People who have lost a hand below the elbow need a replacement that grips everyday things, carries shopping and can be worn from morning to evening. We want a myoelectric prosthetic hand for the right side, with a wrist that bends, on a forearm socket made to the wearer's limb. Two muscle signals control it.

Each finger must stop when it meets the object while the others close on. The index finger must be able to point alone, and the thumb must move between key grip and tripod grip without help from the other hand. A grip must hold without current. A knock must not break a drive. The wrist may be set by the other hand, but must then hold the full load, palm up or palm down.

| Target | Value |
|---|---|
| Volume | 300 a year |
| Carried load, four hooked fingers, arm hanging or level | 20 kg |
| Push of one fingertip | 20 N or more |
| Fingers, open to closed | 1.2 s or less |
| Mass, hand with wrist / everything worn | 700 g / 1.2 kg at most |
| Palm width without thumb | 90 mm at most |
| Coupling joint to longest fingertip | 220 mm at most |
| Wrist bend / turning steps | 25° or more each way / 20° or finer |
| Supply and use | 7.4 V; 12 h with 300 grips |
| Joint drives | IP67 |
| Making cost / tooling | 8,000 / 60,000 dollars at most |

It must fit the size 54 quick-disconnect coupling (54 mm outside; socket half 42 mm across, 22 mm long) and electrodes of 27 x 18 x 9.5 mm. The first wearer's limb ends about 120 mm from the coupling joint.

The maker is a small prosthetics firm with CNC lathes and mills, a laser, nylon and filament printers, and presses for rubber. Suppliers offer casting, forging, sheet work, plastic and metal moulding, extrusion, heat treatment, grinding, coating and circuit boards.

# The design

## What 20 kg does to a hand

With the arm hanging, each finger carries 49 N. The handle lies 16 mm along the finger and 9 mm toward the palm, so its lever to the knuckle is at most 18.4 mm: 0.90 N m.

The level arm is worse. The load hangs about 112 mm in front of the wrist axis: 196 N x 0.112 m = 21.9 N m. This sizes the wrist lock. The socket sees the same load over a still longer lever.

## Where the motors go, and what holds the grip

| Choice | Taken | Rejected, and why |
|---|---|---|
| Motors | one for each finger, two for the thumb | one motor with a differential: the index finger could not point alone |
| Place | finger motors lengthwise in the palm; the thumb's in the thumb and across the heel of the palm | in the finger: about 23 mm is free between knuckle drum and middle joint, and the motor is 37 mm long. In the forearm: tendons would cross a wrist that bends and comes off |
| Holding | self-locking worm | current: four fingers at 0.83 A draw 3.3 A and empty 2.2 Ah in 40 minutes |
| Middle joint | rigid link | tendon: it pulls one way only and needs a return spring |
| Wrist lock | bolt in a slot | friction: 21.9 N m at 13.5 mm radius is 1,620 N, or 10.8 kN of clamping at a friction of 0.15 |
| Hard shells | printed nylon | plastic moulding: nine moulds at a guessed 7,000 dollars use up the tooling budget |

The fingers stand about 19.5 mm apart. The knuckle drum is 20 mm across and 13.4 mm wide, and the finger's fork over it is 18.4 mm wide. That leaves about 1 mm between forks and keeps the palm near 80 mm.

## One sealed drive, six times

A 12 mm coreless motor carries a 44:1 planetary head and turns a one-start worm on a wheel of 26 teeth, 1144:1 in all. The worm's lead angle is atan(0.5/6) = 4.8°, so load on the finger should not turn it back. The price is efficiency: I reckon with 38 % in worm and bushes.

| Joint | Needed | Rated / peak torque |
|---|---|---|
| Knuckle | 1.94 N m for 20 N at the fingertip | 1.12 / 2.2 N m |
| Thumb flexion | to hold against two fingertips: 2 x 20 N x 72 mm = 2.9 N m, where the clutch starts to lift; the fingers' current must be limited in this grip | 1.35 / 2.5 N m |
| Thumb rotation | to place the thumb; the worm holds it | 0.45 / 0.7 N m |

The fingertip figure is taken at its worst angle, about 20° of knuckle bend. There the pad, 27 mm beyond the middle joint, moves 97 mm per radian of the knuckle: 2.2 / 0.097 = 22.7 N.

A grip pushes the finger's worm back with 2.2 N m / 6.5 mm = 340 N, the thumb's with 385 N, or 2.9 N m / 6.5 mm = 446 N when it holds against two fingertips. A 3 x 8 x 3.5 mm thrust ball bearing, rated 590 N static, takes it.

Knocks need a way out. The wheel is loose on its shaft, and three disc springs draw its 24 face teeth into those of the shaft's flange. I expect this clutch to jump at 3.3 to 3.8 N m. At 3.8 N m the thrust is 585 N, so the bearing is then at its limit.

O-rings close both shaft ends, the tube joint and the end plug. The tube's hexagon socket takes the key that tightens it, then keys the motor's nose.

## Fingers that give sideways

Each knuckle housing has two horns that turn on pins in the chassis and the clamp bar. The pins carry the load. A rubber mount round the four motor tubes brings the fingers back together, and a yoke with closed eyes round their tails stops the spread at 6° or less.

The link crosses the line of the pivots, so 90° at the knuckle gives about 108° at the middle joint, and 115° in the little finger. It works in push and pull.

## A wrist that locks at three angles

The hand's rotor has slots for -30°, 0° and 30°. A sprung plate slides its bolt into one of them. The force acts 9.6 mm from the axis: 21.9 / 0.0096 = 2,280 N. The bolt is 2.1 mm thick in the slot and steps up to a 2.9 mm bar just outside the rotor. Beside its rear tab the bar sees 4.8 N m / 8.1 mm³, about 600 MPa. Hardened 420 steel yields at about 900 MPa.

The rotor is of the same steel, because the whole 20 kg hang on it with the arm level. Its thinnest tooth, between two slots, is estimated at 430 MPa. 7075-T6 yields at 500, and its slot edges would bed in slightly at full load. The steel costs about 25 g more.

A button on the palm side frees the plate, a ball plunger keeps it free, and a push from the back locks it. Turning about the forearm is left to the bought coupling, in 24 steps. With the arm level it also bears 196 N x 0.132 m = 25.9 N m; its maker must confirm this, and that it won't turn under the load.

## Carrying the moment into the limb

The inner socket bears in the forearm shell at its neck and, 125 mm nearer the hand, by a nose in a bulkhead. The nose takes 196 N x 361 / 125 = 570 N, or 2.6 MPa on 22 x 10 mm. Four screws take the pull along the arm. The brim closes in by 7 mm a side above the elbow, and the arm hangs on that; the wearer has to try it with 20 kg.

## What the main pieces are made of

| Pieces | Material | Process and what it asks |
|---|---|---|
| Finger segments, palm shells, forearm shell, inner socket | PA12 | powder printing; bearing seats reamed, caps bedded in epoxy |
| Housings, chassis, clamp bar, yoke, carrier, wrist base | 7075-T6 | milled, anodised |
| Motor tubes, covers, plugs | 7075-T6 | turned, anodised |
| Knuckle and thumb shafts | 420 stainless | metal moulding for the face teeth; hardened, journals ground |
| Worm wheels | 16MnCr5 | metal moulding; it forms throated teeth and face teeth in one piece; case-hardened |
| Worms | 420 stainless | turned, hardened, ground, polished |
| Lock plate | 420 stainless | investment cast, milled, hardened, ground |
| Wrist rotor | 420 stainless | milled and tapped, hardened, slots ground |
| Links | 301 stainless | laser cut, eyes reamed |
| Pads, covers, drive mount | CR rubber | pressed in moulds |
| Fingertips, keypad | silicone | pressed in moulds |

Using one drive design makes 1,800 a year out of 300 hands. Whether that pays for metal moulding of the shafts and wheels has to be priced.

Motors, thrust bearings, seals, disc springs, coupling, electrodes, battery and switch panel are bought.

## Wires through moving joints

Each motor has one eight-wire lead to the board under the back of the hand. The thumb's lead has a free loop round both thumb axes. The supply passes the coupling by a coaxial slip ring and crosses the wrist through a slot at its bending axis. All six motors in stall draw 8.4 A; the pack gives 10 A behind a 6.3 A time-lag fuse. The controller shuts a stalled motor off after half a second, before that fuse should blow.

## Building and opening it

1. Build and seal the drives, then add links and fingers.
2. Push the four tubes into the rubber mount, slide the yoke on, hang the horns on the chassis pins, and screw the yoke down.
3. Screw on the thumb set, then plug the motor leads with the board lifted out and fit it with the clamp bar.
4. Join the wrist, close the shells, and fit the soft covers.
5. Fit battery, panel and inner socket in the forearm shell, plug the panel's and the electrodes' leads into the coupling, push it into the shell's ring and tighten two set screws.

For service, the wrist cover's edge is rolled back, and three screws open the back of the hand.

## Against the brief

| Target | Verdict |
|---|---|
| 300 a year | not shown; the hours for six hands a week have to be added up |
| 20 kg | to be tested; lock plate about 600 of 900 MPa, rotor about 430 of 900; coupling's rating open |
| Fingers stop singly, index points, thumb changes grip | the motors allow it, one for each finger and two for the thumb; how two muscle signals choose the grip has still to be worked out |
| Fingertip 20 N | to be tested; 22.7 N calculated at peak current |
| Closing 1.2 s | to be tested; calculated for a free finger at 7.4 V and the motor's no-load speed: 90° at 98°/s, 0.92 s |
| Hold without current; survive knocks | to be tested, with vibration |
| 700 g / 1.2 kg | to be tested; estimated at 655 g / 1,085 g, with little reserve for the hand |
| 90 mm / 220 mm | met: 80 mm / 198 mm |
| Wrist 25° / 20° steps | met: 30° / 15° |
| 7.4 V | met: 7.4 V pack and motors, electrodes for 4.8 to 8.4 V |
| 12 h, 300 grips | to be tested; 12 h x 52 mA for board and electrodes + 300 x 3.4 mAh = 1.64 of 2.2 Ah; one grip, closed and opened, is 1.84 s at 4.3 A and 0.5 s at 8.4 A |
| IP67 | to be tested |
| Cost and tooling | not costed; the shared drive and the printed shells serve them. Quotes are needed, also for 13 rubber and silicone moulds |
| Coupling, electrodes, limb | met: ring 54 mm, bore 42 x 22 mm; electrodes 27 x 18 x 9.5 mm; socket's inside starts 122 mm from the joint |

Weak spots still open:
- The thrust bearing has almost no reserve when the clutch jumps: a stronger one must be found, or the clutch set lower, and with it the fingers' current in a grip against the thumb.
- Fingertip force hangs on the worm's real efficiency: under 34 %, the motor or its current limit must grow.
- With the wrist left free, a level hand sags part of the way: the buyer is to be asked whether it may, or the centring springs stiffened.

design.py (build123d, millimetres) builds the pieces and their assembly, and ends with product, the parts list, where each made piece names the folder of its shop programs. Its other words: bodies: what moves as one, the first standing still; joins: how the copies of a body hold; joints: a tree, each at 0 in the pose drawn; flexible: thin and springy; stops: copies that meet at the end of a range; loops: pins that close a linkage; couples: gears, screws, belts and cables; followers: pushed along until they touch; springs: their two ends; order: each copy with the way it comes from, and how far; show: about six seconds of the product at work; stands: false if it is held, hung or bolted down; mounted: what a wall, door or bench holds; slings: cloth or cord fast to two bodies; bends: pressed aside as the other moves; limbs: a latch, tab or flap that bends as part of its piece; carries: the load of its use; yearly: how many are made in a year; spec: the ratings, loads, sizes and flows of such a product; drives: what moves each axis; tools: tool points with their payload; harnesses: wires and cables with their ends, holds and runs, cut to length. Part 1 of 4:

FILE: design.py
"""Six-motor myoelectric right hand with a flexion wrist, on its forearm socket.

Hand frame: x along the forearm toward the elbow, 0 where collar and forearm meet; y toward the thumb; z out of the palm.
Drive frame: the knuckle axis is Y, the straight finger points along X, and Z is the side toward which it closes.
"""
import math
from bisect import bisect
from functools import cache
from itertools import accumulate

from build123d import *


AXIS_HEIGHT = 48  # wrist axis above the floor
FAR = 150  # length of a cut that goes right through
SIDES = (1, -1)
LEAD_IN = 0.3
SEAM_W, SEAM_DEPTH = 0.6, 0.3
SCREW_HOLE = {2: 2.2, 2.5: 2.7, 3: 3.2, 4: 4.3}
TAP_DRILL, COARSE, HEAD_D = {2: 1.6, 2.5: 2.05, 3: 2.5, 4: 3.3}, {2: 0.4, 2.5: 0.45, 3: 0.5, 4: 0.7}, {2: 3.8, 2.5: 4.5, 3: 5.5}
SINK = 2.24  # ISO 10642 head, in thread diameters
FINE = 0.5  # pitch of the drives' fine threads

# ---- Fingers: knuckle centre, fan, roll, length of the first segment, flexion as posed
LONG, SHORT = 38, 28
FINGERS = {
    "index": ((-125, 33, 0), -1.5, -2, LONG, 23),
    "middle": ((-126, 13.5, -2), -1, 0, LONG, 24),
    "ring": ((-121.5, -6.2, -1.5), 1.5, 1, LONG, 31),
    "little": ((-113.5, -25.5, 2.5), 4, 4, SHORT, 32),
}
KNUCKLE_TRAVEL = 90
HANDLE_AT = 16  # a carried bag hangs so far from the knuckles
SPREAD = {"index": (0, 6), "middle": (-2, 2), "ring": (-2, 1), "little": (-6, 0)}  # until the tail yoke stops them
PIVOT_DROP = 3  # the middle pivot lies toward the back of the finger
ANCHOR = (10.2, -1)  # link pin on the housing
CRANK = (7.5, 4)  # link pin on the end segment
PIN_D, PIN_SEAT_D, ANCHOR_PIN_L, CRANK_PIN_L = 2, 1.98, 12, 8
LINK_T, LINK_W, LINK_EYE_R, LINK_BOW, LINK_HOLE, LINK_SLOT = 2.5, 3, 2.2, (7, 1.5, 0.8), 2.05, 2.8
FORK_W, FORK_GAP, FORK_EDGE = 18.4, 14.2, 1.6
FORK_THROAT = [(0, -13), (12.9, -13), (12.9, 0.3), (8.4, 6.2), (5.5, 8), (5.5, 13), (0, 13)]
TONGUE_W, TONGUE_GAP, TONGUE_R, CRANK_R, CHEEK_R = 8.2, 8.7, 4.4, 2.4, 4.8
WINDOW_BACK, TUNNEL_Z = 12, (-6, 5)  # the window starts this far behind the middle pivot
LINK_RAMP = [(12, -10), (17, -10), (17, -7.5), (22, -5), (12, -5)]  # clears the closing finger's link, and ends in a blunt edge on the back
PIVOT_HEAD_Y, PIVOT_SCREW_L = 6.9, 6
RAISED_HEAD = (6.3, 0.7, 2.8)  # ISO 14584 M3: across its cone, rise of its dome, and the T10 socket
SLEEVE_D, BUSH_BORE, BUSH_D, BUSH_FLANGE_D, BUSH_SEAT_Y = 4.5, 4.6, 6, 7.2, 3.7
FINGER_PAD_FROM, FINGER_PAD_BACK, FINGER_PAD_EDGE, FINGER_PAD_SUNK, FINGER_PAD_PROUD = 10, 9, 4, 0.7, 0.3
FINGER_SEAM_X, WINDOW_LIP = 10.6, 1.1
TIP_ROWS = [(3, -6.7, 6.7, -4.8, 8, 3), (13, -7, 7, -5.6, 7.6, 2.7), (21, -7, 7, -6.2, 6.4, 2.5), (33.5, -6.4, 6.4, -4.6, 6, 2.4)]
TIP_DOME, TIP_BASE, TIP_BEVEL = 7, 6.9, 33  # the soft tip starts on a plane that leans forward
TIP_RIBS, TIP_RIB_FROM, TIP_RIB_PITCH, TIP_RIB_W, TIP_RIB_DEPTH = 5, 19, 1.8, 0.6, 0.3
BLADE, BLADE_W, BLADE_HOLES = [((12, 1), 3.4), ((27.5, 0.5), 2.4)], 6.4, [(19, 0.7), (25, 0.6)]

# ---- Sealed drive, nearly the same in all six joints
DRUM_R, DRUM_W, DRUM_EDGE = 10, 13.4, 0.5
MODULE, TEETH, PRESSURE, BACKLASH, WORM_D = 0.5, 26, 20, 0.02, 6
WORM_Z = -(MODULE * TEETH + WORM_D) / 2
LEAD = math.pi * MODULE
assert MODULE / WORM_D < math.tan(math.radians(5))  # lead angle: the worm is the brake
WHEEL_R, WORM_R, WORM_ROOT_R = MODULE * (TEETH + 2) / 2, WORM_D / 2 + MODULE, WORM_D / 2 - 1.25 * MODULE
# The wheel is throated, so two teeth bear along lines: 1.0 GPa at the thumb's 2.5 N m. Its skirt runs against the cover
WHEEL_Y, WHEEL_BORE, WHEEL_RECESS_D = (-1, 4.15), 6, 11.6
THROAT_R, THROAT_END = WORM_R + MODULE / 4, math.sqrt(WORM_R**2 - (WORM_Z + WHEEL_R) ** 2)
TAIL, NOSE, LUG_R, HEEL_R = 13, ((5.3, -11.3), 3), 2.3, 0.6
# Two horns, over and under the tube, hang the finger on two pins. The thumb's 1.4 N m of roll in the key grip puts 130 N on the upper one: 45 MPa
HORN_END, HORN_W, HORN_Z, HORN_HOLE = 22.5, 7, (-2.6, -0.8), 2.05
LOWER_HORN_W, LOWER_HORN_Z = 5, tuple(2 * WORM_Z - z for z in HORN_Z)
HORNS = [(1, HORN_W, HORN_Z), (-1, LOWER_HORN_W, LOWER_HORN_Z)]  # side, width, inner and outer face
KEEL_HOLES, KEEL_R, KEEL_DOWELS, KEEL_DOWEL_DEPTH = [(-4, -20), (-10, -20)], 3, [(-2.2, -15.8), (-10.7, -15.8)], 3.8
KEEL_DOWEL_HOLE, KEEL_SLOT_L = 2.02, 2.6  # the first dowel lies in a slot that points at the second one's hole
CHAMBER_D, CHAMBER_Y, COVER_D, SEAL_BORE = 14.5, 4.2, 15.5, 7.6
SHAFT_BUSH, WORM_BUSH, BUSH_GRIP, BUSH_PLAY = (WHEEL_BORE, 9, 1.3), (3, 7, 2), 0.04, 0.03  # bore, outside, width
# Grip loads the thrust bearing: 385 N at the thumb's peak, against 590 N static. Opening loads the face of the nose bush
THRUST_BEARING, THRUST_WASHER = (3, 8, 3.5), 1
NOSE_SEAT, THRUST_SEAT, WORM_BORE, NOSE_RELIEF, WORM_PLAY = 4.7, -4.5, 7.5, (5.2, 0.4), 0.04
WORM_SHIM = (6, 3, 0.3)  # outside, bore, thickness; chosen with the tube tight, for 0.02 to 0.05 of end float
THRUST_END, THRUST_SHOULDER = THRUST_BEARING[2] - THRUST_SEAT, THRUST_SEAT + WORM_SHIM[2]
LINK_SLOT_R, SLOT_ARC, SLOT_SAW_D = 7.8, (-3, 50), 20  # floor of the link's slot, from the knuckle axis, and the saw that cuts it
WORM_HALF, WORM_TANG = 3.1, (2, 2.5)
# The tangs' flats are ground, and 4.9 wide. In a side cap their edges bear 220 MPa in a full grip and 380 when the clutch slips; in the carrier 185 and 280
TANG_SLOT, TANG_PLAY, THUMB_TANG_PLAY, TANG_FROM, SHAFT_END, THUMB_SHAFT_END = 3.5, 0.015, 0.03, 7, 8.35, 8.8
SHAFT_D, TANG_FLAT = WHEEL_BORE - BUSH_PLAY, math.sqrt(WHEEL_BORE**2 - TANG_SLOT**2)
# Overload clutch: disc springs draw the face teeth of the shaft's flange into those of the wheel. The wheel stays on its worm, and the shaft gives way by DETENT.
# The shim is chosen for 440 N. The teeth start to lift at 2.9 to 3.4 N m and jump at 3.3 to 3.8, as the grease ages; 15 degrees on they hold as much again
DISC_SPRING, SHIM = (12, 6.2, 0.6), (12, 6, 0.2)  # outside, bore, thickness
DISCS, DISC_HEIGHT = 3, 0.75  # in series, and each as fitted
SPRING_SEAT = WHEEL_Y[0] - DISCS * DISC_HEIGHT
CIRCLIP, CIRCLIP_GROOVE_W = (8.2, 5.7, 0.7), 0.8  # DIN 471 for a 6 mm shaft, as it sits in its groove
CIRCLIP_LUGS = (5.3, 2.2, 1.2, 0.8)  # reach, width, eye, gap
CIRCLIP_Y = SPRING_SEAT - SHIM[2] - CIRCLIP[2]
CLUTCH_TEETH, CLUTCH_R, CLUTCH_Y, CLUTCH_FLANK, CREST_R = 24, (4.3, 5.6), 2.15, 50, 0.3
DETENT, CLUTCH_ROOT, CLUTCH_FLANGE_D, CLUTCH_FLANGE_TOP = 0.3, 0.2, 11.4, 3.8  # the roots lie so far from the teeth's middle plane
JOURNAL_END, SHAFT_ROOT_D = CLUTCH_Y - DETENT / 2, 6.25  # inside its ring of teeth the shaft is not ground
CAP_D, CAP_HEAD, CAP_FROM, CAP_TOP, CAP_SLOT_R, THUMB_CAP_D, THUMB_CAP_T = 13, 0.7, FORK_GAP / 2, 9.4, 1.05, 8, 1.35
SPLINE_D, SPLINE_ROOT_D, SPLINE_GAP_D, LOBES, LOBE_PITCH, BEDDING = 12.4, 9, 2.6, 8, 36, 0.25
TANG_WAY = [(0, 2), (-11, 2), (-11, -4.2), (-5.3, -2), (0, -2)]
CAP_SCREW_L, CAP_TAP, SHAFT_SINK_D = 4, 3.8, 2.6
TUBE_D, TUBE_BORE, TUBE_THREAD, TUBE_NECK, MOTOR_FACE = 13.6, 12.1, 10, 9, 14
TUBE_PILOT, GLAND_W, GLAND_D = 1.2, 1.3, 10.6
# ISO 3601-2 lead-in for the tube's seal: its mouth is wider than the free ring. A step on the tube keeps the ring beyond it, in the plain bore
GLAND_LEAD, GLAND_ANGLE, TUBE_STEP, TUBE_STEP_D = 0.6, 20, 0.3, 10.5
GLAND_MOUTH_D = GLAND_D + 2 * GLAND_LEAD * math.tan(math.radians(GLAND_ANGLE))
THREAD_FROM, GLAND_FROM, GLAND_TO = THRUST_END + TUBE_PILOT, TAIL - TUBE_STEP - GLAND_W, TAIL - TUBE_STEP
HEX, HEX_PLAY = 6, 0.03  # the tube's socket takes the key that tightens it, and then the motor's nose
MOTOR_D, MOTOR_L, SHORT_MOTOR_L, MOTOR_NOSE, MOTOR_SHAFT_D = 12, 37, 22, 3.8, 4.5
PLUG_L, PLUG_FLANGE, PLUG_GAP, PLUG_GROOVE_D, LEAD_EXIT_D, PLUG_BORE = 3, 0.8, 0.1, 10.5, 3, 3.2

# ---- Thumb; the gaiter hides both of its axes
THUMB_AXIS = (-43, 18, 4.5)  # middle of the rotation drive
THUMB_PIVOT = (-17, 16)  # flexion axis on the carrier: along the forearm, and outward
THUMB_SWING, SWING_RANGE = 24, (22, 90)  # from the plane of the palm
THUMB_OPEN, THUMB_TRAVEL = 57, 60  # from the fingers' direction
CARRIER_W, CARRIER_GAP, CARRIER_EYE_R, CARRIER_CHEEK_R, CARRIER_ARCH = 18.8, FORK_GAP, 8, 6.5, 9.6
CARRIER_ARCH_R, CARRIER_POCKET_R = 2.1, 3.1
THUMB_STEP = 44
THUMB_ROWS = [(44, -10.6, 10.6, -19.2, -0.2, 2.5), (52, -10.4, 10.4, -18.6, -1, 2.5), (58, -10.3, 10.3, -17.8, -1, 2.5), (64, -10, 10, -16.2, 0.2, 2.5),
              (70, -9.4, 9.4, -14.4, 1, 2.4), (76, -8.2, 8.2, -12.8, 0.2, 2.3), (85, -6.2, 6.2, -11.8, -2.2, 2.2)]
THUMB_DOME = 4
NECK_ROWS = [(13.3, -9.4, 9.4, -23, -0.6, 4), (22, -9.6, 9.6, -21, -0.4, 3), (32, -10, 10, -20.2, 0.8, 2.5), (45, -9.2, 9.2, -17.8, -1.6, 2.5)]
THUMB_PAD_LINE = [(56, 3), (57, -1.8), (63, -5.8), (71, -8), (80, -8.8), (87, -8.4)]
THUMB_PAD_KEY = (72, 12, 5, -3.5)  # middle, length, width and top of the rib under the pad
EAR_T, LEAD_WAY, LEAD_TURN = 2.2, (2.5, 3.2), 7.5
CLIP_AT, CLIP_L, CLIP_BORE, CLIP_MOUTH = (20, 10.1), 4, 2.9, 1.5
# Hoops of the gaiter: front edge (x, out), rear edge (x, out), reach to the back and to the palm side, lean, fullness
GAITER_HOOPS = [(-33, -3, 11.5, -3, -16, 21, 20, 3), (-35, 8, 12.5, 8, -17, 21, 20, 3), (-37, 18, 12.5, 16, -16, 19, 13, 3), (-36, 22, 11.5, 22, -15, 18, 8, 3),
                (-33.5, 25.5, 7.5, 28, -15, 17, 4, 3), (-35, 29, 3, 34, -15, 16, 2, 3), (-33.8, 33, -3.5, 42.5, -13.5, 14, 0, 3), (-35.8, 37, -11.5, 49, -11.5, 11.5, 0, 2.7)]
# Folds are set into the cloth on the back. They pay out the 24 mm that it needs there when the thumb swings to face the fingers
FOLDS = [(22, 32, 8, 7), (32, 43, 7.5, 4.3), (43, 55, 5, 3)]  # from and to which hoop, height, fullness
TUCKS, FOLD_HOOPS, HOOP_PITCH = [(28, 35, 2), (40, 47, 2)], 71, 0.9  # between them, the cloth is tucked in at the front
CLOTH, TAPE_T, CUFF_FROM = 0.6, 1, 31.5
GAITER_TILT, GAITER_HEM, GAITER_TOP = 55, 7.3, (THUMB_STEP, 1.2, WORM_Z + 0.5)  # the cloth is trimmed square to this direction
TAPE_LINE, TAPE_W = [(33, -16), (18, -17.5), (3, -16), (-9, -9), (-19, -4)], 6.5
THENAR_TILT = 45
RIM_OUTLINE = [(-84, 2), (-79, 13), (-71, 20), (-61, 24), (-50, 25), (-38, 23), (-29, 19), (-23, 9), (-23, -6), (-31, -19), (-48, -26), (-67, -26), (-80, -17)]
RIM_LEDGE, RIM_TOP, RIM_FOOT = 2, 11, -10.5

# ---- Palm
PALM_ROWS = [(-128, -32, 41, -21, 6, (3.5, 5), -6), (-118, -34, 42.5, -24.5, 8.5, (3.5, 4.6), -6), (-108, -35.5, 43.5, -26.5, 11, (3.5, 4), -6),
             (-95, -35.5, 43, -27.5, 14, (3.2, 3.3), -6), (-80, -34.5, 42.5, -28, 18, (2.7, 3.1), -6), (-66, -33, 42, -28.5, 21.5, (2.5, 3), -5),
             (-52, -30.5, 37, -28.5, 23.5, (2.4, 2.7), -4), (-42, -28.5, 31.5, -27.5, 24.5, (2.3, 2.2), -2), (-28, -26.5, 26.5, -26.5, 25.5, (2, 2), 0),
             (-15, -25.2, 25.2, -25.2, 25.2, (2, 2), 0), (-6.5, -25.2, 25.2, -25.2, 25.2, (2, 2), 0)]
SOFT_T, SHELL_T, PARTING, SHELL_END, SHELL_NOTCH = 1.2, 2.5, -7, -46, (-76, 33)
SHELL_FRONT = [(-100, -45), (-101, -33.5), (-110, -30), (-118, -8), (-122, 13), (-121, 36), (-114, 41), (-113, 50)]
KNUCKLE_ROOM, FRONT_WALL, GLUE_LINE = 0.8, 12.6, 0.06
SCALLOP_R, SCALLOP_BACK, SCALLOP_DEPTH, EDGE_SEAM_Y = 16, 13.8, 0.6, -28.5
RIB_CENTRE, PAD_R, RIB_R, RIB_PITCH, RIBS, PAD_PROUD = (15, 24), 124.3, 118.4, 4.3, 10, 0.35
FLUTE, FLUTE_DEPTH, FLUTE_RUN, PANEL_SUNK = (3.8, 1.2), 0.65, (0.06, 0.94), 0.25
PAD_EDGE = [(-86, 50), (-88, 36), (-89.5, 26), (-87.5, 14.5), (-82, 4.5), (-74, -1), (-66, -3.3), (-59, -5.5), (-54, -11), (-52.5, -19), (-52, -28), (-52, -42)]
BACK_EDGE = [(-86, 50), (-86, 42), (-80, 36), (-66, 32), (-58, 25), (-56, 5), (-54, -20), (-52, -30), (-52, -42)]
BEAD_X, BEAD_H, BEAD_SEAT_X = (-50.5, -48.5), 1.2, -52.5  # the wrist cover's bead lies in a groove of the back shell
BAND_X, BAND_R, COVER_END = (-14, -10.3, -6.5), 26.1, -11.8
BUTTON_X, BUTTON_Y, BUTTON = -26.5, -2.5, (15, 6.5)
BLISTER_ROWS = [(-17, -36, -30, 14, 19, 2.4), (-13, -40, -26, 15, 27.5, 2.6), (-7, -41, -25, 16, 30.5, 2.8), (3, -40, -26, 16, 31, 2.8), (11, -38.5, -27.5, 15, 28.5, 2.6),
                (16, -37, -30, 14, 24, 2.4), (19, -35.5, -31.5, 13, 16, 2.2)]
RAMP_ROWS = [(-50, -28, -22, -9, -1, 2.6), (-45, -29.8, -22, -10, 3, 3), (-40, -30.6, -22, -10.5, 5, 3.5), (-35, -30.2, -22, -9, 4, 3)]  # leads from the edge of the palm up to the blister
MOUNT, MOUNT_WALL, MOUNT_GRIP, MOUNT_FLOOR = (13.4, 24.9), 1, 0.2, -20.5  # the rubber mount, measured back from each knuckle
SPREAD_BACK = sum(MOUNT) / 2
SPREAD_PIN_L, TUBE_PLAY, HORN_ROOM, HORN_PLAY = 5, 0.1, 0.7, 0.08
YOKE_X, YOKE_Y, YOKE_FLOOR, YOKE_WALL, YOKE_NOTCH = (-79, -74), (-26, 33.5), -19.2, 1, ((23.8, -23.5), 6.3)
YOKE_FOOT, YOKE_SCREWS = ((-85, -79), (-17.5, 25.5), (-0.5, 2)), [(-81.5, -14.5), (-81.5, 3.7), (-81.5, 22.5)]
PLATE_Z, FLANGE_X, FLANGE_Y, FLANGE_Z = (2, 5.5), (-30, -26), 18, (-18.7, 11.3)
FLANGE_R, BOSS_R, WEB_Y, BOSS_TOP, FLANGE_STEP, FLANGE_EDGE = 5, 3.5, (3.6, 6), -9, -12.5, 1.2
WEB_RELIEF = 0.8  # clears the swing motor's tube
# Ribs over the neck, for 20 kg with the arm level: from and to in y, top, front end. A key reaches a rotor screw between them
NECK_RIBS, RIB_ROOT_R = [((-FLANGE_Y, -10), FLANGE_Z[1], -75), ((-2, 1.5), 8.3, -79)], 1.6
FLANGE_SLOT, FLANGE_SLOT_DEPTH, KEEL_SINK = ((0, -3.3), 7, 10.4), 7.5, (4.8, 2.7)
PLATE_OUTLINE = [(-56, 1.5), (-62, 11), (-72, 11), (-76, 25), (-83, 36), (-109.5, 36), (-110.5, 12), (-105.5, -11), (-99.5, -20), (-97.5, -28), (-62, -28), (-55, -18)]
PLATE_R = 3.2
PLATE_WINDOW = ((-93, 3.7), 13, 11)
CLAMP_SCREWS, PILLAR_D, PILLAR_TAP = [(-106.5, 23.1), (-104.5, 3.7), (-98.5, -15.4)], 3.5, 5
BAR_T, BAR_FLAT, BAR_SLOPE, BAR_R, MOUNT_R = 3, (-19.5, 27), 20, 1.6, 3  # beyond its flat, the bar's underside follows the back of the hand
BAR_OUTLINE = [(-110.4, 36.3), (-110.4, 8), (-108, 4), (-107, -12), (-99, -20), (-98, -28.6), (-91, -28.6), (-91, -17), (-81, -17), (-81, -12.3), (-96, -10), (-96, 18), (-88, 19.5), (-88, 26),
               (-102.5, 26), (-102.5, 36.3)]
BOARD_T, BOARD_SCREWS, POST = 1, [(-91.5, 22.8), (-84, -14.5)], (-67, 7)
BOARD_OUTLINE = [(-95, -9), (-87.5, -12), (-87.5, -19), (-60, -19), (-52, -16), (-44.2, -16), (-44.2, 17), (-54, 26), (-62, 28), (-95, 28)]
MOTOR_SOCKET_X, MOTOR_SOCKETS, WRIST_SOCKET = -59.6, {"ring": 22.7, "little": 17.2, "swing": 11.7, "thumb": 2, "index": -4.5, "middle": -11}, (-48.3, -8.5)
# Each pole of a motor has two 1 A contacts, and each pole of the supply three of 3 A
MOTOR_PINS, WRIST_PINS = ["{}_M1"] * 2 + ["{}_M2"] * 2 + ["GND", "+3V3", "{}_A", "{}_B"], ["VBAT"] * 3 + ["GND"] * 3 + ["EMG_CLOSE", "EMG_OPEN", "VEMG"]
PALM_SCREWS, BACK_SCREWS, SHELL_BOSS_D, PALM_BOSS_FLOOR = [(-92, 25), (-88, -14), (-67, -22)], [(-99.5, 17), (-99.5, 0.5)], 7.5, 2.5
PALM_POSTS, PALM_POST_D = [(-97, 13), (-79, 9), (-57, -6)], 5  # they stand on the chassis and carry the grip
KEY_X, KEY_YS, KEY_D, KEY_GAP, LAMP_X, LAMP_YS, LAMP_D = -75, (-7, 4, 15), 7, 0.35, -81, (-1.5, 9.5), 2
KEYPAD, KEYPAD_Z, KEY_TOP, SWITCH_H = (-77, 4, 14, 35), (-24.8, -23.8), -28.8, 2.1
KEY_RIM, KEY_RIM_T = ((-76.7, 4.4), 12.8, 32.2, 1.4), 0.8  # seals keys and lamps against the board
POTTING_T, POTTING_EDGE, SEALANT_T = 2.6, 0.3, 6.6
SEALANT_OUTLINE = [(-65.2, -14.2), (-55, -15.9), (-44.5, -15.9), (-44.5, -1), (-53.6, -1), (-53.6, 25.6), (-65.2, 25.6)]
MOTOR_PLUG, WRIST_PLUG = (10.2, 4.6), (12.2, 5.2)

# ---- Wrist
WRIST_X, WRIST_TRAVEL = -20, 30
BASE_D, BASE_X, COVER_PLATE_D, SHEET = 48, (-14, -6), 47, 2
LUG_Y, LUG_W, LUG_TOP = (12.3, 15.8), 9, -24
ROTOR_R, ROTOR_TOP_R, ROTOR_W, WIRE_SLOT, ROTOR_TAP = 13.5, 12, 18, ((0, 0), 7, 17), 4.8
# End stops: the rotor's ears land flat on the cover plates, from and to so far off the arm's axis
STOP_Z, STOP_ROOT_R, STOP_GAP, STOP_GAP_R = (14.2, 16.6), 1.6, (10, 13), 2.6  # the gap for the lock's tab: width and floor
GROMMET_R, GROMMET_T, GROMMET_PLAY = 9.6, 0.8, 0.1
ROTOR_SCREWS, ROTOR_DOWEL, DOWEL_L, DOWEL_DEPTH = [(6, 8), (-6, 8), (-6, -7)], (6.8, -7), 6, 3.5
BASE_SCREWS = [(side * y, z) for side in SIDES for y, z in ((14.6, 12.8), (15.2, -9.5))]
BASE_WINDOW_W, BASE_WINDOW_Z, COVER_WINDOW_W, COVER_PLATE_W = 19.4, (-11.2, 10), 19, 41.8
WRIST_PIN_D, WRIST_PIN_Y, ARBOR_D, WRIST_BUSH = 4, (5, 22.8), 8, (6, 4, 7.4)
PULLER_TAP = 4.5  # an M3 screw draws each wrist pin
# Pressed from the palm side, the lock plate frees the wrist, and a ball plunger keeps it so. A push of 1 mm from the back trips it, and its springs lock it again.
# The plate and its covers are ground on both faces, and slide in grease
LOCK_W, LOCK_WINDOW_W, LOCK_Z, LOCK_TRAVEL, LOCK_TAB, REAR_TAB = 24, 18.8, (-16.2, -8.2, 15), 4.1, (9, -30), (6, -22)  # tabs: width and end
LOCK_T, LOCK_SHOULDER, LOCK_TOP, LOCK_BOTTOM, LOCK_PLAY, LOCK_SIDE_PLAY = 2.1, 17, 22, -19.6, 0.06, 0.1
TAB_T, LOCK_CORNER_R = 2, 1.05
# Just outside the rotor the bolt steps up into a bar, which takes its load to the base and the cover plates
LOCK_STEP_Z, LOCK_STEP, LOCK_STEP_R = -11.5, 0.8, 0.5
# The springs lie under the plate, and push on a heel under the button's tab
LOCK_HEEL_T, LOCK_HEEL_H, LOCK_ROOM = 1.5, 3.2, 0.4  # room in the base at the ends of the heel's and the step's travel
LOCK_SPRING, LOCK_SPRING_X, LOCK_SPRING_Y = (3.6, 0.4, 9.5), -9.95, 3  # outside, wire, fitted length; together 9 N locked and 15 N free
LOCK_SPRING_Z = (LOCK_TOP - LOCK_HEEL_T - LOCK_SPRING[2], LOCK_TOP - LOCK_HEEL_T)
# The plunger's ball holds the free plate by its step with 24 N, and draws it the last 2 mm home down the flank of a cone
PLUNGER, PLUNGER_BALL_D, PLUNGER_STROKE, BALL_PAST_STEP = (4, 5), 3, 0.8, 1.3
PLUNGER_Z = LOCK_STEP_Z - LOCK_TRAVEL + BALL_PAST_STEP
HOME_D, HOME_ANGLE, HOME_OFFSET = 4.6, 140, 0.3
PLUNGER_PRESS = 0.05  # its sleeve is so much over size, for a hole reamed H7; the coupling's face backs it
COIL_WIRE, COIL_R, COIL_TURNS, COIL_PITCH, COIL_LEGS, COIL_Y = 1.4, 5.3, 3.5, 1.5, (9, 7.5), 16.65
COIL_FREE = 32
LEVER_X, LEVER_Y, LEVER_Z, LEVER_TRAVEL, LEVER_PIN_L = -13, -18.7, 7, 7, 6
LEVER_OUTLINE = [(-10.6, -21.2), (-10.6, -14.5), (-9.9, -13.2), (-9.9, -10.2), (-11.5, -10.2), (-11.5, -12.7), (-14, -12.7), (-14, -16.3), (-17, -18.6), (-24, -19.9), (-31, -20.8), (-33.8, -23), (-33.8, -26.2),
                 (-31.2, -26.2), (-30.5, -23.2), (-23, -22.2), (-16, -21.2)]
RELEASE_PIN, RELEASE_X, RELEASE_PIN_L, RELEASE_TRAVEL = (-11.5, 8), -9.9, 8, 1
RELEASE_BUTTON = ((-34.9, -29), (-FAR, -23.2), (-2, 12))
COLLAR_D, COLLAR_L, COUPLING_D, SPIGOT_D, INSERT_D, COUPLING_L, COAX_D = 54, 10, 45, 34, 42, 22, 12  # size 54 quick-disconnect wrist
BALLS, BALL_D, BALL_X, FACE_TEETH, SPIGOT_L, LEAD_RECESS, TERMINAL_D, TERMINAL_L = 18, 3, 11, 24, 17, 4, 30, 7
COUPLING_PITCH = 1
XT30 = (10.4, 5.4, 6)  # sockets: width, height, depth
COAX_SOCKETS = {"power": ((0, 1), XT30), "close": ((5, 8), (8, 4.7, 4.5)), "open": ((-5, 8), (8, 4.7, 4.5))}

# ---- Forearm
FOREARM_ROWS = [(0, -27, 27, -27, 27, 2), (18, -33, 33.5, -31.5, 31.5, 2), (38, -37.5, 40, -35.5, 35.5, 2), (60, -41, 46.5, -39, 39, 2), (80, -42.5, 51.5, -41.5, 41.5, 2),
                (104, -43.5, 56.5, -44, 44, 2), (145, -43, 59, -45, 45, 2), (185, -40, 57, -44, 44, 2), (220, -37, 54, -42, 42, 2), (240, -37, 54, -42, 42, 2), (290, -37, 54, -42, 42, 2)]
SOCKET_ROWS = [(120, -20, 36, -27, 27, 2), (180, -27, 44, -32.5, 32.5, 2), (220, -34.7, 51.7, -39.7, 39.7, 2), (240, -34.7, 51.7, -39.7, 39.7, 2), (294, -34.7, 51.7, -39.7, 39.7, 2)]
# The arm hangs on the elbow: the brim's wings close in by 7 a side above its condyles
LIMB_ROWS = [*SOCKET_ROWS[:-1], (268, -27.7, 44.7, -39.7, 39.7, 2), (294, -33, 50, -39.7, 39.7, 2)]
FOREARM_T, SOCKET_T, SOCKET_DOME, BRIM_PROUD = 2, 2, 28, 4
BRIM = [(226, -62), (226, -42), (236, -26), (268, -14), (284, 6), (276, 26), (262, 40), (260, 60)]  # cut away on the side of the pull tube
SOCKET_SCREW_XS, SOCKET_SCREW_SEAT, SOCKET_BOSS_D, INSERT = (172, 186), 4.5, 12, (5, 4, 6)  # heat-set insert: outside, thread, length
SOCKET_NOSE_AT, SOCKET_NOSE_D, SOCKET_NOSE_L, SOCKET_NOSE_T, SOCKET_NOSE_PLAY = (8, 11), 22, 10, 2.5, 0.2
SOCKET_NOSE_ROOT, SOCKET_NOSE_ROOT_D = (135, 8, 0), 46
BULKHEAD_T, HUB_D, BULKHEAD_WINDOWS = 2.5, 28.4, [((-20, 18), 19), ((36, 17), 19), ((-28.5, -3), 16), ((40, -7), 18)]  # the leads pass through the windows
RING_D, RING_FLANGE, RING_GROOVES, RING_SHOULDER, STRAP_W = 49, 0.8, (11, 17), (38, 1.5), 9  # shoulder: bore and width
# Two set screws, on the back and on the thumb's side, key shell, ring and coupling together
RING_SCREW, RING_SCREW_X, RING_SCREW_TIP, RING_SCREW_WAYS = (4, 8), 7, 18.5, [(0, -1), (1, 0)]
BATTERY, BATTERY_AT, CRADLE_T = (70, 37, 19), (74, 4, -14), 1.6
PANEL_AT, PANEL, PANEL_BODY, PANEL_SOCKET = (135, 59, 0), (44, 26, 2), (38, 20, 12), 10
PORT_AT, PORT_D, PORT_BORE, PORT_RIM, PORT_Z = (138, 8), 22, 18, 27, (-AXIS_HEIGHT, -30)  # at the end of this wearer's limb
PORT_SEAT, PORT_BLEND, PANEL_BLEND = (PORT_Z[0] + 1.5, -40), 9, 35  # the shell rises to the port in a hollow curve, and to the panel at an angle
ELECTRODE, ELECTRODE_AT, ELECTRODE_Z, ELECTRODE_TILT = (27, 18, 9.5), (169, 8.5), 27.4, 11  # they follow the wall, 1 proud of it
ELECTRODE_SLEEVE, ELECTRODE_LIP, ELECTRODE_SEAT = 1.2, (3.5, 0.8), 4.5  # rubber mount: wall, reach and thickness of its lip, height of its seat


# ---------------------------------------------------------------- frames and kinematics
def frame(origin, z_dir, x_dir=None):
    return Location(Plane(origin=origin, z_dir=z_dir, x_dir=x_dir))


def polar(radius, angle):
    return radius * math.cos(math.radians(angle)), radius * math.sin(math.radians(angle))


def turned(point, angle):
    c, s = polar(1, angle)
    return point[0] * c - point[1] * s, point[0] * s + point[1] * c


def bearing_of(a, b):
    return math.degrees(math.atan2(b[1] - a[1], b[0] - a[0]))


def flexed(angle):
    return Rot(0, -angle, 0)


def link_length(length):
    return math.dist(ANCHOR, (length + CRANK[0], CRANK[1] - PIVOT_DROP))


def four_bar(length, flexion):
    """Middle pivot, and the angles of end segment and link, in the drive's frame."""
    pivot, crank, link = turned((length, -PIVOT_DROP), flexion), math.hypot(*CRANK), link_length(length)
    span = math.dist(pivot, ANCHOR)
    angle = bearing_of(ANCHOR, pivot) + 180 - math.degrees(math.acos((span**2 + crank**2 - link**2) / (2 * span * crank)))
    pin = [p + c for p, c in zip(pivot, polar(crank, angle))]
    return pivot, angle - bearing_of((0, 0), CRANK), bearing_of(ANCHOR, pin)


def spot(place, *point):
    return tuple((place * Pos(*point)).position)


def way(place, *direction):
    return tuple((place * Pos(*direction)).position - place.position)


KNUCKLES = [Pos(centre) * Rot(0, 0, 180 + fan) * Rot(roll, 0, 0) for centre, fan, roll, _, _ in FINGERS.values()]
SWING_DRIVE = frame(THUMB_AXIS, (0, 0, 1), (0, 1, 0))
CARRIER = Pos(THUMB_AXIS) * Rot(THUMB_SWING, 0, 0)
THUMB_ON_CARRIER = Pos(*THUMB_PIVOT) * Rot(0, 0, 180 - THUMB_OPEN) * Rot(-90, 0, 0)
THUMB = CARRIER * THUMB_ON_CARRIER
GAITER_UP = Vector(0, *polar(1, GAITER_TILT))
GAITER = frame(THUMB_AXIS, GAITER_UP, GAITER_UP.cross(Vector(way(THUMB, 1, 0, 0))).cross(GAITER_UP))
THENAR = Plane((0, *THUMB_AXIS[1:]), (1, 0, 0), (0, *polar(1, THENAR_TILT)))
ON_SHAFT = frame((0, 0, 0), (0, 1, 0), (1, 0, 0))  # turned pieces on the knuckle axis
ON_WORM = frame((0, 0, WORM_Z), (1, 0, 0), (0, 0, 1))  # on the worm's axis, toward the finger
ON_TUBE = frame((0, 0, WORM_Z), (-1, 0, 0), (0, 0, 1))  # and toward the wrist
ON_ARM = Location(Plane.YZ)  # turned pieces on the forearm's axis
SIDE = Plane.XZ  # side view of a finger or of the wrist
ELECTRODES = [Pos(*ELECTRODE_AT) * Rot(turn, 0, 0) * Pos(0, 0, ELECTRODE_Z) * flexed(ELECTRODE_TILT) for turn in (0, 180)]


# ---------------------------------------------------------------- sketches and features that many pieces share
def outline(points, plane=Plane.XY, radius=0):
    with BuildSketch(plane) as sketch:
        clockwise = sum(a[0] * b[1] - a[1] * b[0] for a, b in zip(points, [*points[1:], points[0]])) < 0
        Polygon(*(points[::-1] if clockwise else points), align=None)
        if radius:
            fillet(sketch.vertices(), radius)
    return sketch.sketch


def curved(points, corners=(), plane=Plane.XY):
    """A spline, closed on itself or through straight corners."""
    with BuildSketch(plane) as sketch:
        with BuildLine():
            Spline(*points, periodic=not corners)
            if corners:
                Polyline(points[-1], *corners, points[0])
        make_face()
    return sketch.sketch


def belt(circles, plane=SIDE):
    """The outline round circles (centre, radius), listed anticlockwise."""
    pairs = list(zip(circles, [*circles[1:], circles[0]]))
    normals = [bearing_of(a, b) - math.degrees(math.acos((r - s) / math.dist(a, b))) for (a, r), (b, s) in pairs]
    on = lambda centre, radius, angle: Vector(centre) + Vector(polar(radius, angle))
    with BuildSketch(plane) as sketch:
        with BuildLine():
            for k, (this, following) in enumerate(pairs):
                start, sweep_angle = normals[k - 1], (normals[k] - normals[k - 1]) % 360
                ThreePointArc(on(*this, start), on(*this, start + sweep_angle / 2), on(*this, normals[k]))
                Line(on(*this, normals[k]), on(*following, normals[k]))
        make_face()
    return sketch.sketch


def oblong(plane, centre, length, width, radius=0):
    with BuildSketch(plane) as sketch:
        with Locations(centre):
            if 2 * radius >= min(length, width):
                SlotOverall(max(length, width), min(length, width), rotation=90 * (width > length))
            elif radius:
                RectangleRounded(length, width, radius)
            else:
                Rectangle(length, width)
    return sketch.sketch


def prism(sketch, *direction):
    return Solid.extrude(sketch.face(), Vector(direction))


def rod(start, direction, diameter, length, mode=Mode.ADD):
    with Locations(frame(start, direction)):
        Cylinder(diameter / 2, length, align=(Align.CENTER, Align.CENTER, Align.MIN), mode=mode)


def hole(mouth, direction, diameter, depth):
    rod(mouth, direction, diameter, depth, Mode.SUBTRACT)


def countersunk_hole(mouth, direction, thread, depth):
    hole(mouth, direction, SCREW_HOLE[thread], depth)
    with Locations(frame(mouth, direction)):
        Cone(SINK * thread / 2, thread / 2, (SINK - 1) * thread / 2, align=(Align.CENTER, Align.CENTER, Align.MIN), mode=Mode.SUBTRACT)


def block(xs, ys, zs, mode=Mode.ADD):
    with Locations((min(xs), min(ys), min(zs))):
        Box(*(abs(b - a) for a, b in (xs, ys, zs)), align=Align.MIN, mode=mode)


def lathe_part(profile):
    """A piece that is one revolved profile of (radius, height) corners."""
    with BuildPart() as part:
        revolve(outline(profile, SIDE), Axis.Z)
    return part.part


def barrel(diameter, z0, z1, edge=LEAD_IN):
    """Profile corners of a round with both edges broken."""
    return [(diameter / 2 - edge, z0), (diameter / 2, z0 + edge), (diameter / 2, z1 - edge), (diameter / 2 - edge, z1)]


def bored(outside, bore=0):
    return [(bore / 2, outside[0][1]), *outside, (bore / 2, outside[-1][1])]


ALL = (-FAR, FAR)


# ---------------------------------------------------------------- sculpted bodies
def hoop(x, y0, y1, z0, z1, above, below, mid):
    """The outline across X at x. above, below: 2 is an ellipse, 6 nearly square; mid is the height of its widest line."""
    y, half, edges = (y0 + y1) / 2, (y1 - y0) / 2, []
    for high, power in ((z1 - mid, above), (z0 - mid, below)):
        turns = [k * math.pi / 200 for k in range(201)]
        fine = [(y + half * math.copysign(abs(math.cos(t)) ** (2 / power), math.cos(t)), mid + high * round(math.sin(t), 12) ** (2 / power)) for t in turns]
        run = [0, *accumulate(math.dist(a, b) for a, b in zip(fine, fine[1:]))]
        spots = [(bisect(run, s) - 1, s) for s in (run[-1] * k / 12 for k in range(1, 12))]
        between = [[a + (b - a) * (s - run[i]) / (run[i + 1] - run[i]) for a, b in zip(fine[i], fine[i + 1])] for i, s in spots]
        ways = [Vector(0, 0, side * math.copysign(run[-1] / 12, high)) for side in SIDES]
        edges.append(Edge.make_spline([Vector(x, *p) for p in (fine[0], *between, fine[-1])], ways, parameters=list(range(13)), scale=False))
    return Wire(edges)


def even(rows, count):
    """Rows at even steps, on curves that pass through the given ones and never overshoot them."""
    steps = [math.dist(a[:5], b[:5]) for a, b in zip(rows, rows[1:])]
    rates = [[(v - u) / h for u, v in zip(a, b)] for a, b, h in zip(rows, rows[1:], steps)]
    slopes = [rates[0], *([2 * p * q / (p + q) if p * q > 0 else 0 for p, q in zip(a, b)] for a, b in zip(rates, rates[1:])), rates[-1]]
    out = []
    for i in range(count):
        s, k = i * sum(steps) / (count - 1), 0
        while k < len(steps) - 1 and s > steps[k]:
            s, k = s - steps[k], k + 1
        t, h = s / steps[k], steps[k]
        out.append([(1 + 2 * t) * (1 - t) ** 2 * a + t * (1 - t) ** 2 * h * p + t * t * (3 - 2 * t) * b + t * t * (t - 1) * h * q
                    for a, b, p, q in zip(rows[k], rows[k + 1], slopes[k], slopes[k + 1])])
    return out


def dome(row, depth):
    x, y0, y1, z0, z1, above, below, mid = row
    y = (y0 + y1) / 2
    return [(x + depth * (1 - math.sqrt(1 - f * f)), y + (y0 - y) * f, y + (y1 - y) * f, mid + (z0 - mid) * f, mid + (z1 - mid) * f, above, below, mid)
            for f in (0.15, 0.3, 0.45, 0.6, 0.75, 0.87, 0.95, 1)]


def body(rows, wall=0, start=0, end=0, count=20):
    """A smooth solid along X through rows (x, y0, y1, z0, z1, fullness, mid), with domes of the depths start and end.
    With wall: the surface that far inside, which runs out past the open ends."""
    rows = [(*r[:5], *(r[5] if isinstance(r[5], tuple) else (r[5], r[5])), r[6] if len(r) > 6 else (r[3] + r[4]) / 2) for r in rows]
    near = [(rows[max(k - 1, 0)], rows[min(k + 1, len(rows) - 1)]) for k in range(len(rows))]
    rows = [[r[0], *(r[i] + wall * math.hypot(1, (b[i] - a[i]) / (b[0] - a[0])) * (1 if i % 2 else -1) for i in range(1, 5)), *r[5:]] for r, (a, b) in zip(rows, near)]
    rows[0][0] += wall if start else -wall / 4
    rows[-1][0] -= wall if end else -wall / 4
    rows = [*(dome(rows[0], start - wall) if start else rows[:1]), *rows[1:-1], *(dome(rows[-1], wall - end)[::-1] if end else rows[-1:])]
    return Solid.make_loft([hoop(*r) for r in even(rows, count)])


@cache
def palm_body(wall=0):
    return body(PALM_ROWS, wall)


@cache
def finger_body(length, wall=0):
    return body([(0, -9, 9, -9.5, 9.8, 4, 0), (12, -8.7, 8.7, -9.2, 9, 3.4, 0), (length - 8, -7.5, 7.5, -8, 7.2, (3, 4), -2), (length + 8, -6.6, 6.6, -8, 6, (3, 4.5), -2.5)], wall, count=8)


def wave(folds, k):
    return sum(height * math.sin(math.pi * (k - start) / (end - start)) ** 2 for start, end, height, *_ in folds if start < k < end)


def folded_row(k, wall):
    """At the hoop k: how much further the cloth reaches to the back and to the front, and how much fuller its back is. Inside, each fold is narrower by the wall."""
    shifts = [polar(wall, angle) for angle in range(0, 181, 5)]
    reaches = [min(side * wave(folds, k + along / HOOP_PITCH) + wall - inward for along, inward in shifts) for side, folds in zip(SIDES, (FOLDS, TUCKS))]
    return *reaches, sum((full - 3) * reaches[0] / height for start, end, height, full in FOLDS if start < k < end)


@cache
def gaiter_body(wall=0, folded=False):
    """The gaiter in the hand's frame. Its last hoops lie on the neck of the thumb."""
    neck = [(*spot(THUMB_ON_CARRIER, x, 0, z1 + CLOTH)[:2], *spot(THUMB_ON_CARRIER, x, 0, z0 - CLOTH)[:2], y0 - CLOTH, y1 + CLOTH, 0, full) for x, y0, y1, z0, z1, full in NECK_ROWS[-2:]]
    rows, hoops = even(GAITER_HOOPS + neck, FOLD_HOOPS if folded else 26), []
    for k, (front_x, front_out, rear_x, rear_out, back, palm, lean, full) in enumerate(rows):
        front, rear = (front_x, front_out), (rear_x, rear_out)
        place = CARRIER * Pos(*rear) * Rot(0, 0, bearing_of(rear, front) - 90) * Rot(0, -lean, 0)
        past = wall / 2 * ((k == len(rows) - 1) - (k == 0))
        spare, tuck, fuller = folded_row(k, wall) if folded else (0, 0, 0)
        hoops.append(hoop(past, wall, math.dist(front, rear) + tuck - wall, back - spare + wall, palm - wall, full, full + fuller, 0).moved(place))
    return Solid.make_loft(hoops)


# ---------------------------------------------------------------- the sealed drive
def housing_outline(thumb):
    top, bottom = ((1 - TAIL, WORM_Z + TUBE_D / 2 - 0.3 if thumb else HORN_Z[1]), 1), ((HEEL_R - TAIL, LOWER_HORN_Z[1]), HEEL_R)
    if thumb:
        return belt([((0, 0), DRUM_R), top, *((centre, KEEL_R) for centre in KEEL_HOLES[::-1]), NOSE])
    return belt([((0, 0), DRUM_R), top, bottom, NOSE, (ANCHOR, LUG_R)])


# Steps of the worm's bore from the tail: diameter, and the x at which each ends
WORM_STEPS = [(GLAND_D, -GLAND_FROM), (TUBE_THREAD, 1.5 * FINE - THREAD_FROM), (TUBE_THREAD - FINE, 3 * FINE - THREAD_FROM), (THRUST_BEARING[1], THRUST_SEAT + 0.5), (WORM_BORE, NOSE_SEAT),
              (WORM_BUSH[1], NOSE_SEAT + WORM_BUSH[2]), (NOSE_RELIEF[0], NOSE_SEAT + WORM_BUSH[2] + NOSE_RELIEF[1])]
# Steps of the wheel's bore from the cover's side: diameter, and the y at which each ends
WHEEL_STEPS = [(COVER_D, CHAMBER_Y), (CHAMBER_D, -CHAMBER_Y), (SHAFT_BUSH[1], -CHAMBER_Y - SHAFT_BUSH[2]), (SEAL_BORE, -DRUM_W / 2)]


def keel_slot():
    return oblong(SIDE.offset(DRUM_W / 2), KEEL_DOWELS[0], KEEL_SLOT_L, KEEL_DOWEL_HOLE, KEEL_DOWEL_HOLE / 2)

def make_knuckle_housing(thumb=False):
    with BuildPart() as part:
        extrude(housing_outline(thumb), DRUM_W / 2, both=True)
        chamfer(part.faces().filter_by(Axis.Y).edges(), DRUM_EDGE)
        for diameter, end in WHEEL_STEPS:
            hole((0, DRUM_W / 2, 0), (0, -1, 0), diameter, DRUM_W / 2 - end)
        chamfer(part.faces().sort_by(Axis.Y)[-1].inner_wires()[0].edges(), LEAD_IN)
        for diameter, end in WORM_STEPS:
            hole((-TAIL, 0, WORM_Z), (1, 0, 0), diameter, TAIL + end)
        with Locations(ON_WORM * Pos(0, 0, -TAIL)):
            Cone(GLAND_MOUTH_D / 2, GLAND_D / 2, GLAND_LEAD, align=(Align.CENTER, Align.CENTER, Align.MIN), mode=Mode.SUBTRACT)
        if thumb:
            for x, z in KEEL_HOLES:
                hole((x, -DRUM_W, z), (0, 1, 0), 2.5, 2 * DRUM_W)
            extrude(keel_slot(), -KEEL_DOWEL_DEPTH, mode=Mode.SUBTRACT)
            hole((KEEL_DOWELS[1][0], -DRUM_W / 2, KEEL_DOWELS[1][1]), (0, 1, 0), KEEL_DOWEL_HOLE, KEEL_DOWEL_DEPTH)
        else:
            for side, width, faces in HORNS:
                block((-HORN_END, -TAIL), (-width / 2, width / 2), faces)
                hole((-SPREAD_BACK, 0, faces[0]), (0, 0, side), HORN_HOLE, DRUM_R)
                chamfer(part.edges().filter_by(GeomType.CIRCLE).sort_by_distance((-SPREAD_BACK, 0, faces[1]))[0], LEAD_IN)
            with BuildSketch(SIDE):
                SlotArc(Edge.make_circle(LINK_SLOT_R + SLOT_SAW_D / 2, start_angle=SLOT_ARC[0], end_angle=SLOT_ARC[1]), SLOT_SAW_D)
            extrude(amount=LINK_SLOT / 2, both=True, mode=Mode.SUBTRACT)
            hole((ANCHOR[0], -DRUM_W, ANCHOR[1]), (0, 1, 0), PIN_SEAT_D, 2 * DRUM_W)
    return part.part


def make_thumb_housing():
    return make_knuckle_housing(thumb=True)


SIDE_CAP = [(CAP_D / 2, CAP_FROM), *barrel(CAP_D, CAP_FROM, CAP_TOP)[2:]]


def cap_spline(plane, play=0):
    """The lobes by which a side cap turns the nylon fork. There are none at the mouth of its slot."""
    spread = (LOBES - 1) * LOBE_PITCH
    with BuildSketch(plane) as sketch:
        Circle(SPLINE_D / 2 + play)
        with PolarLocations((SPLINE_ROOT_D + SPLINE_GAP_D) / 2, LOBES, -spread / 2, spread, endpoint=True):
            Circle(SPLINE_GAP_D / 2 - play, mode=Mode.SUBTRACT)
    return sketch.sketch


def cap_slot(width=TANG_SLOT):
    return oblong(Plane.XY, (TANG_FLAT / 2 + CAP_SLOT_R - CAP_D / 2, 0), CAP_D, width, CAP_SLOT_R)


def make_side_cap():
    with BuildPart() as part:
        revolve(outline(bored([(CAP_D / 2, CAP_TOP - CAP_HEAD), *SIDE_CAP[1:]]), SIDE), Axis.Z)
        extrude(cap_spline(Plane.XY.offset(CAP_FROM)), CAP_TOP - CAP_HEAD - CAP_FROM)
        extrude(cap_slot(), SHAFT_END, mode=Mode.SUBTRACT)
        countersunk_hole((0, 0, CAP_TOP), (0, 0, -1), 2, CAP_TOP - SHAFT_END)
    return part.part


THUMB_CAP_TOP = THUMB_SHAFT_END + THUMB_CAP_T
THUMB_CAP = barrel(THUMB_CAP_D, THUMB_SHAFT_END, THUMB_CAP_TOP, 0.2)


def make_thumb_cap():
    with BuildPart() as part:
        revolve(outline(bored(THUMB_CAP), SIDE), Axis.Z)
        countersunk_hole((0, 0, THUMB_CAP_TOP), (0, 0, -1), 2, THUMB_CAP_T)
    return part.part


HOUSING_COVER = barrel(COVER_D + 0.04, CHAMBER_Y, DRUM_W / 2, 0.2)
COVER_BORE = [(SHAFT_BUSH[1] / 2 + 0.2, CHAMBER_Y), (SHAFT_BUSH[1] / 2, CHAMBER_Y + 0.2), (SHAFT_BUSH[1] / 2, CHAMBER_Y + SHAFT_BUSH[2]),
              (SEAL_BORE / 2, CHAMBER_Y + SHAFT_BUSH[2]), (SEAL_BORE / 2, DRUM_W / 2)]


def make_housing_cover():
    return lathe_part(HOUSING_COVER + COVER_BORE[::-1])


def bush_profile(sizes):
    return barrel(sizes[1] + BUSH_GRIP, 0, sizes[2], 0.15)


def make_shaft_bush():
    return lathe_part(bored(bush_profile(SHAFT_BUSH), SHAFT_BUSH[0]))


def make_worm_bush():
    return lathe_part(bored(bush_profile(WORM_BUSH), WORM_BUSH[0]))


def clutch_teeth(side, outer):
    """A ring of face teeth that point along side. Their flanks run toward the axis, so that they bear all along as they lift."""
    tip, foot = DETENT / 2, -CLUTCH_ROOT - 0.1
    with BuildPart() as tooth:
        for radius in (CLUTCH_R[0], outer):
            half, run = radius * math.tan(math.pi / CLUTCH_TEETH / 2), 2 * radius / sum(CLUTCH_R) / math.tan(math.radians(CLUTCH_FLANK))
            with BuildSketch(Plane.YZ.offset(radius)) as sketch:
                add(outline([(flank * (half - level * run), level) for flank, level in ((-1, foot), (1, foot), (1, tip), (-1, tip))]))
                fillet(sketch.vertices().group_by(Axis.Y)[-1], CREST_R)
        loft(ruled=True)
    return [Pos(0, 0, CLUTCH_Y) * Rot(0, 0, (k + side / 4) * 360 / CLUTCH_TEETH) * Rot(90 - 90 * side, 0, 0) * tooth.part for k in range(CLUTCH_TEETH)]


def shaft_sizes(thumb):
    """Half the length, and the tangs' size across their flats."""
    return (THUMB_SHAFT_END, TANG_SLOT - THUMB_TANG_PLAY) if thumb else (SHAFT_END, TANG_SLOT - TANG_PLAY)


def make_knuckle_shaft(thumb=False):
    end, tang = shaft_sizes(thumb)
    with BuildPart() as part:
        revolve(outline(bored(barrel(SHAFT_D, -end, end, 0.15)), SIDE), Axis.Z)
        rod((0, 0, CLUTCH_Y + CLUTCH_ROOT), (0, 0, 1), CLUTCH_FLANGE_D, CLUTCH_FLANGE_TOP - CLUTCH_Y - CLUTCH_ROOT)
        rod((0, 0, JOURNAL_END), (0, 0, 1), SHAFT_ROOT_D, CLUTCH_FLANGE_TOP - JOURNAL_END)
        add(clutch_teeth(-1, CLUTCH_R[1]))
        add(Pos(0, 0, CIRCLIP_Y) * make_ring(*CIRCLIP[:2], CIRCLIP_GROOVE_W), mode=Mode.SUBTRACT)
        hole((0, 0, -end), (0, 0, 1), TAP_DRILL[2], 2 * end)
        for side in SIDES:
            with Locations(frame((0, 0, side * end), (0, 0, side))):
                CounterSinkHole(1, SHAFT_SINK_D / 2, CAP_TAP, 90)
            for flat in SIDES:
                block(ALL, (flat * tang / 2, flat * FAR), (side * TANG_FROM, side * FAR), Mode.SUBTRACT)
    return part.part


def make_thumb_shaft():
    return make_knuckle_shaft(thumb=True)


def wheel_root(y):
    return -WORM_Z - math.sqrt(THROAT_R**2 - y**2)


def flank_angle(y, side, radius):
    """How far round the worm's thread reaches on this radius while the wheel rolls past it."""
    angles = []
    for k in range(-20, 21):
        roll = math.acos(wheel_root(y) / radius) * k / 20
        reach = -WORM_Z - radius * math.cos(roll)
        thread = side * (LEAD - worm_gap(math.hypot(reach, y)) + 2 * BACKLASH) / 2 + LEAD * math.atan2(y, reach) / math.tau
        angles.append(side * (roll + (thread - radius * math.sin(roll)) / (MODULE * TEETH / 2)))
    return math.degrees(max(angles))


def wheel_gap(y):
    """The gap between two teeth, so far beside the middle of the throat. It never narrows toward the open side."""
    root, behind = wheel_root(max(y, 0)), [max(y, 0), *(y + (THROAT_END - y) * k / 20 for k in range(20))]
    radii = [root + (WHEEL_R + 0.08 - root) * (k / 4) ** 2 for k in range(5)]
    flanks = [[Vector(*polar(r, side * max(flank_angle(level, side, r) for level in behind if wheel_root(level) <= r)), y) for r in radii] for side in SIDES]
    return Wire([*(Edge.make_spline(flank, parameters=list(range(5))) for flank in flanks), *(Edge.make_line(flanks[0][k], flanks[1][k]) for k in (0, -1))])


@cache
def wheel_body():
    """The wheel before it is bored."""
    start = WHEEL_Y[0] - 0.1
    gap = Solid.make_loft([wheel_gap(start + (THROAT_END - start) * k / 6) for k in range(7)])
    with BuildPart() as part:
        rod((0, 0, WHEEL_Y[0]), (0, 0, 1), 2 * WHEEL_R, WHEEL_Y[1] - WHEEL_Y[0])
        add([Rot(0, 0, (k + 0.5) * 360 / TEETH) * gap for k in range(TEETH)], mode=Mode.SUBTRACT)
        hole((0, 0, CLUTCH_Y - CLUTCH_ROOT), (0, 0, 1), WHEEL_RECESS_D, WHEEL_R)
        add(clutch_teeth(1, WHEEL_RECESS_D / 2 + 0.1))
    return part.part


def make_worm_wheel():
    with BuildPart() as part:
        add(wheel_body())
        hole((0, 0, -WHEEL_R), (0, 0, 1), WHEEL_BORE, 2 * WHEEL_R)
    return part.part


WORM_END, NOSE_END, NOSE_SHOULDER = -THRUST_END - WORM_BUSH[2] - 0.1 - WORM_TANG[1], NOSE_SEAT + WORM_BUSH[2], NOSE_SEAT - WORM_PLAY
JOURNAL_R, WORM_NECK_R = (WORM_BUSH[0] - BUSH_PLAY) / 2, WORM_ROOT_R - 0.05
WORM_PROFILE = [*barrel(2 * JOURNAL_R, WORM_END, 0, 0.2)[:2], (JOURNAL_R, THRUST_SHOULDER), (WORM_NECK_R, THRUST_SHOULDER), (WORM_NECK_R, -WORM_HALF), (WORM_R, -WORM_HALF),
                (WORM_R, WORM_HALF), (WORM_NECK_R, WORM_HALF), (WORM_NECK_R, NOSE_SHOULDER), (JOURNAL_R, NOSE_SHOULDER), *barrel(2 * JOURNAL_R, 0, NOSE_END, 0.2)[2:]]


def worm_gap(radius):
    return LEAD / 2 + BACKLASH + 2 * (radius - WORM_D / 2) * math.tan(math.radians(PRESSURE))


def make_worm():
    top = WORM_R + 0.2
    gap = outline([(WORM_ROOT_R, -worm_gap(WORM_ROOT_R) / 2), (top, -worm_gap(top) / 2), (top, worm_gap(top) / 2), (WORM_ROOT_R, worm_gap(WORM_ROOT_R) / 2)], SIDE)
    groove = Solid.sweep(gap.face(), Edge.make_helix(LEAD, LEAD, WORM_D / 2), is_frenet=True)
    with BuildPart() as part:
        revolve(outline(bored(WORM_PROFILE), Plane.YZ), Axis.Z)
        for turn in range(-3, 3):
            add(Pos(0, 0, turn * LEAD) * Rot(0, 0, 180) * groove, mode=Mode.SUBTRACT)
        for side in SIDES:
            block(ALL, (side * WORM_TANG[0] / 2, side * FAR), (-FAR, WORM_END + WORM_TANG[1]), Mode.SUBTRACT)
    return part.part


def tube_end(motor):
    return MOTOR_FACE + motor + PLUG_GAP + PLUG_L


def tube_profile(motor):
    neck, thread, skin = TUBE_NECK / 2, TUBE_THREAD / 2, TUBE_D / 2
    return [*barrel(TUBE_NECK, THRUST_END, 0, 0.15)[:2], (neck, THREAD_FROM), *barrel(TUBE_THREAD, THREAD_FROM, 0)[:2], (thread, GLAND_FROM),
            (neck, GLAND_FROM), (neck, GLAND_TO), (TUBE_STEP_D / 2, GLAND_TO), (TUBE_STEP_D / 2, TAIL), (skin, TAIL), (skin, tube_end(motor))]


def make_motor_tube(motor=MOTOR_L):
    with BuildPart() as part:
        revolve(outline(bored([*tube_profile(motor), (TUBE_BORE / 2 + 0.2, tube_end(motor)), (TUBE_BORE / 2, tube_end(motor) - 0.5), (TUBE_BORE / 2, MOTOR_FACE)]), SIDE), Axis.Z)
        hole((0, 0, THRUST_END), (0, 0, 1), *WORM_BUSH[1:])
        with BuildSketch():
            RegularPolygon((HEX + HEX_PLAY) / 2, 6, major_radius=False)
        extrude(amount=MOTOR_FACE, mode=Mode.SUBTRACT)
    return part.part


def make_short_motor_tube():
    return make_motor_tube(SHORT_MOTOR_L)


PLUG_R, PLUG_LAND = (TUBE_BORE + 0.04) / 2, (PLUG_L - GLAND_W) / 2
END_PLUG = [*barrel(2 * PLUG_R, -PLUG_L, 0)[:2], (PLUG_R, PLUG_LAND - PLUG_L), (PLUG_GROOVE_D / 2, PLUG_LAND - PLUG_L), (PLUG_GROOVE_D / 2, -PLUG_LAND), (PLUG_R, -PLUG_LAND), (PLUG_R, 0),
            (TUBE_D / 2, 0), *barrel(TUBE_D, 0, PLUG_FLANGE)[2:]]


def make_end_plug():
    return lathe_part(bored(END_PLUG, PLUG_BORE))


def carrier_outline():
    half = CARRIER_W / 2
    with BuildSketch() as sketch:
        add(belt([(THUMB_PIVOT, CARRIER_EYE_R), ((1 - half, 1 - CARRIER_CHEEK_R), 1), ((half - 1, 1 - CARRIER_CHEEK_R), 1), ((half - 5, CARRIER_ARCH - 1), 5)], Plane.XY))
        add(oblong(Plane.XY, (0, 0), CARRIER_GAP, 2 * CARRIER_ARCH, CARRIER_ARCH_R), mode=Mode.SUBTRACT)
    return sketch.sketch
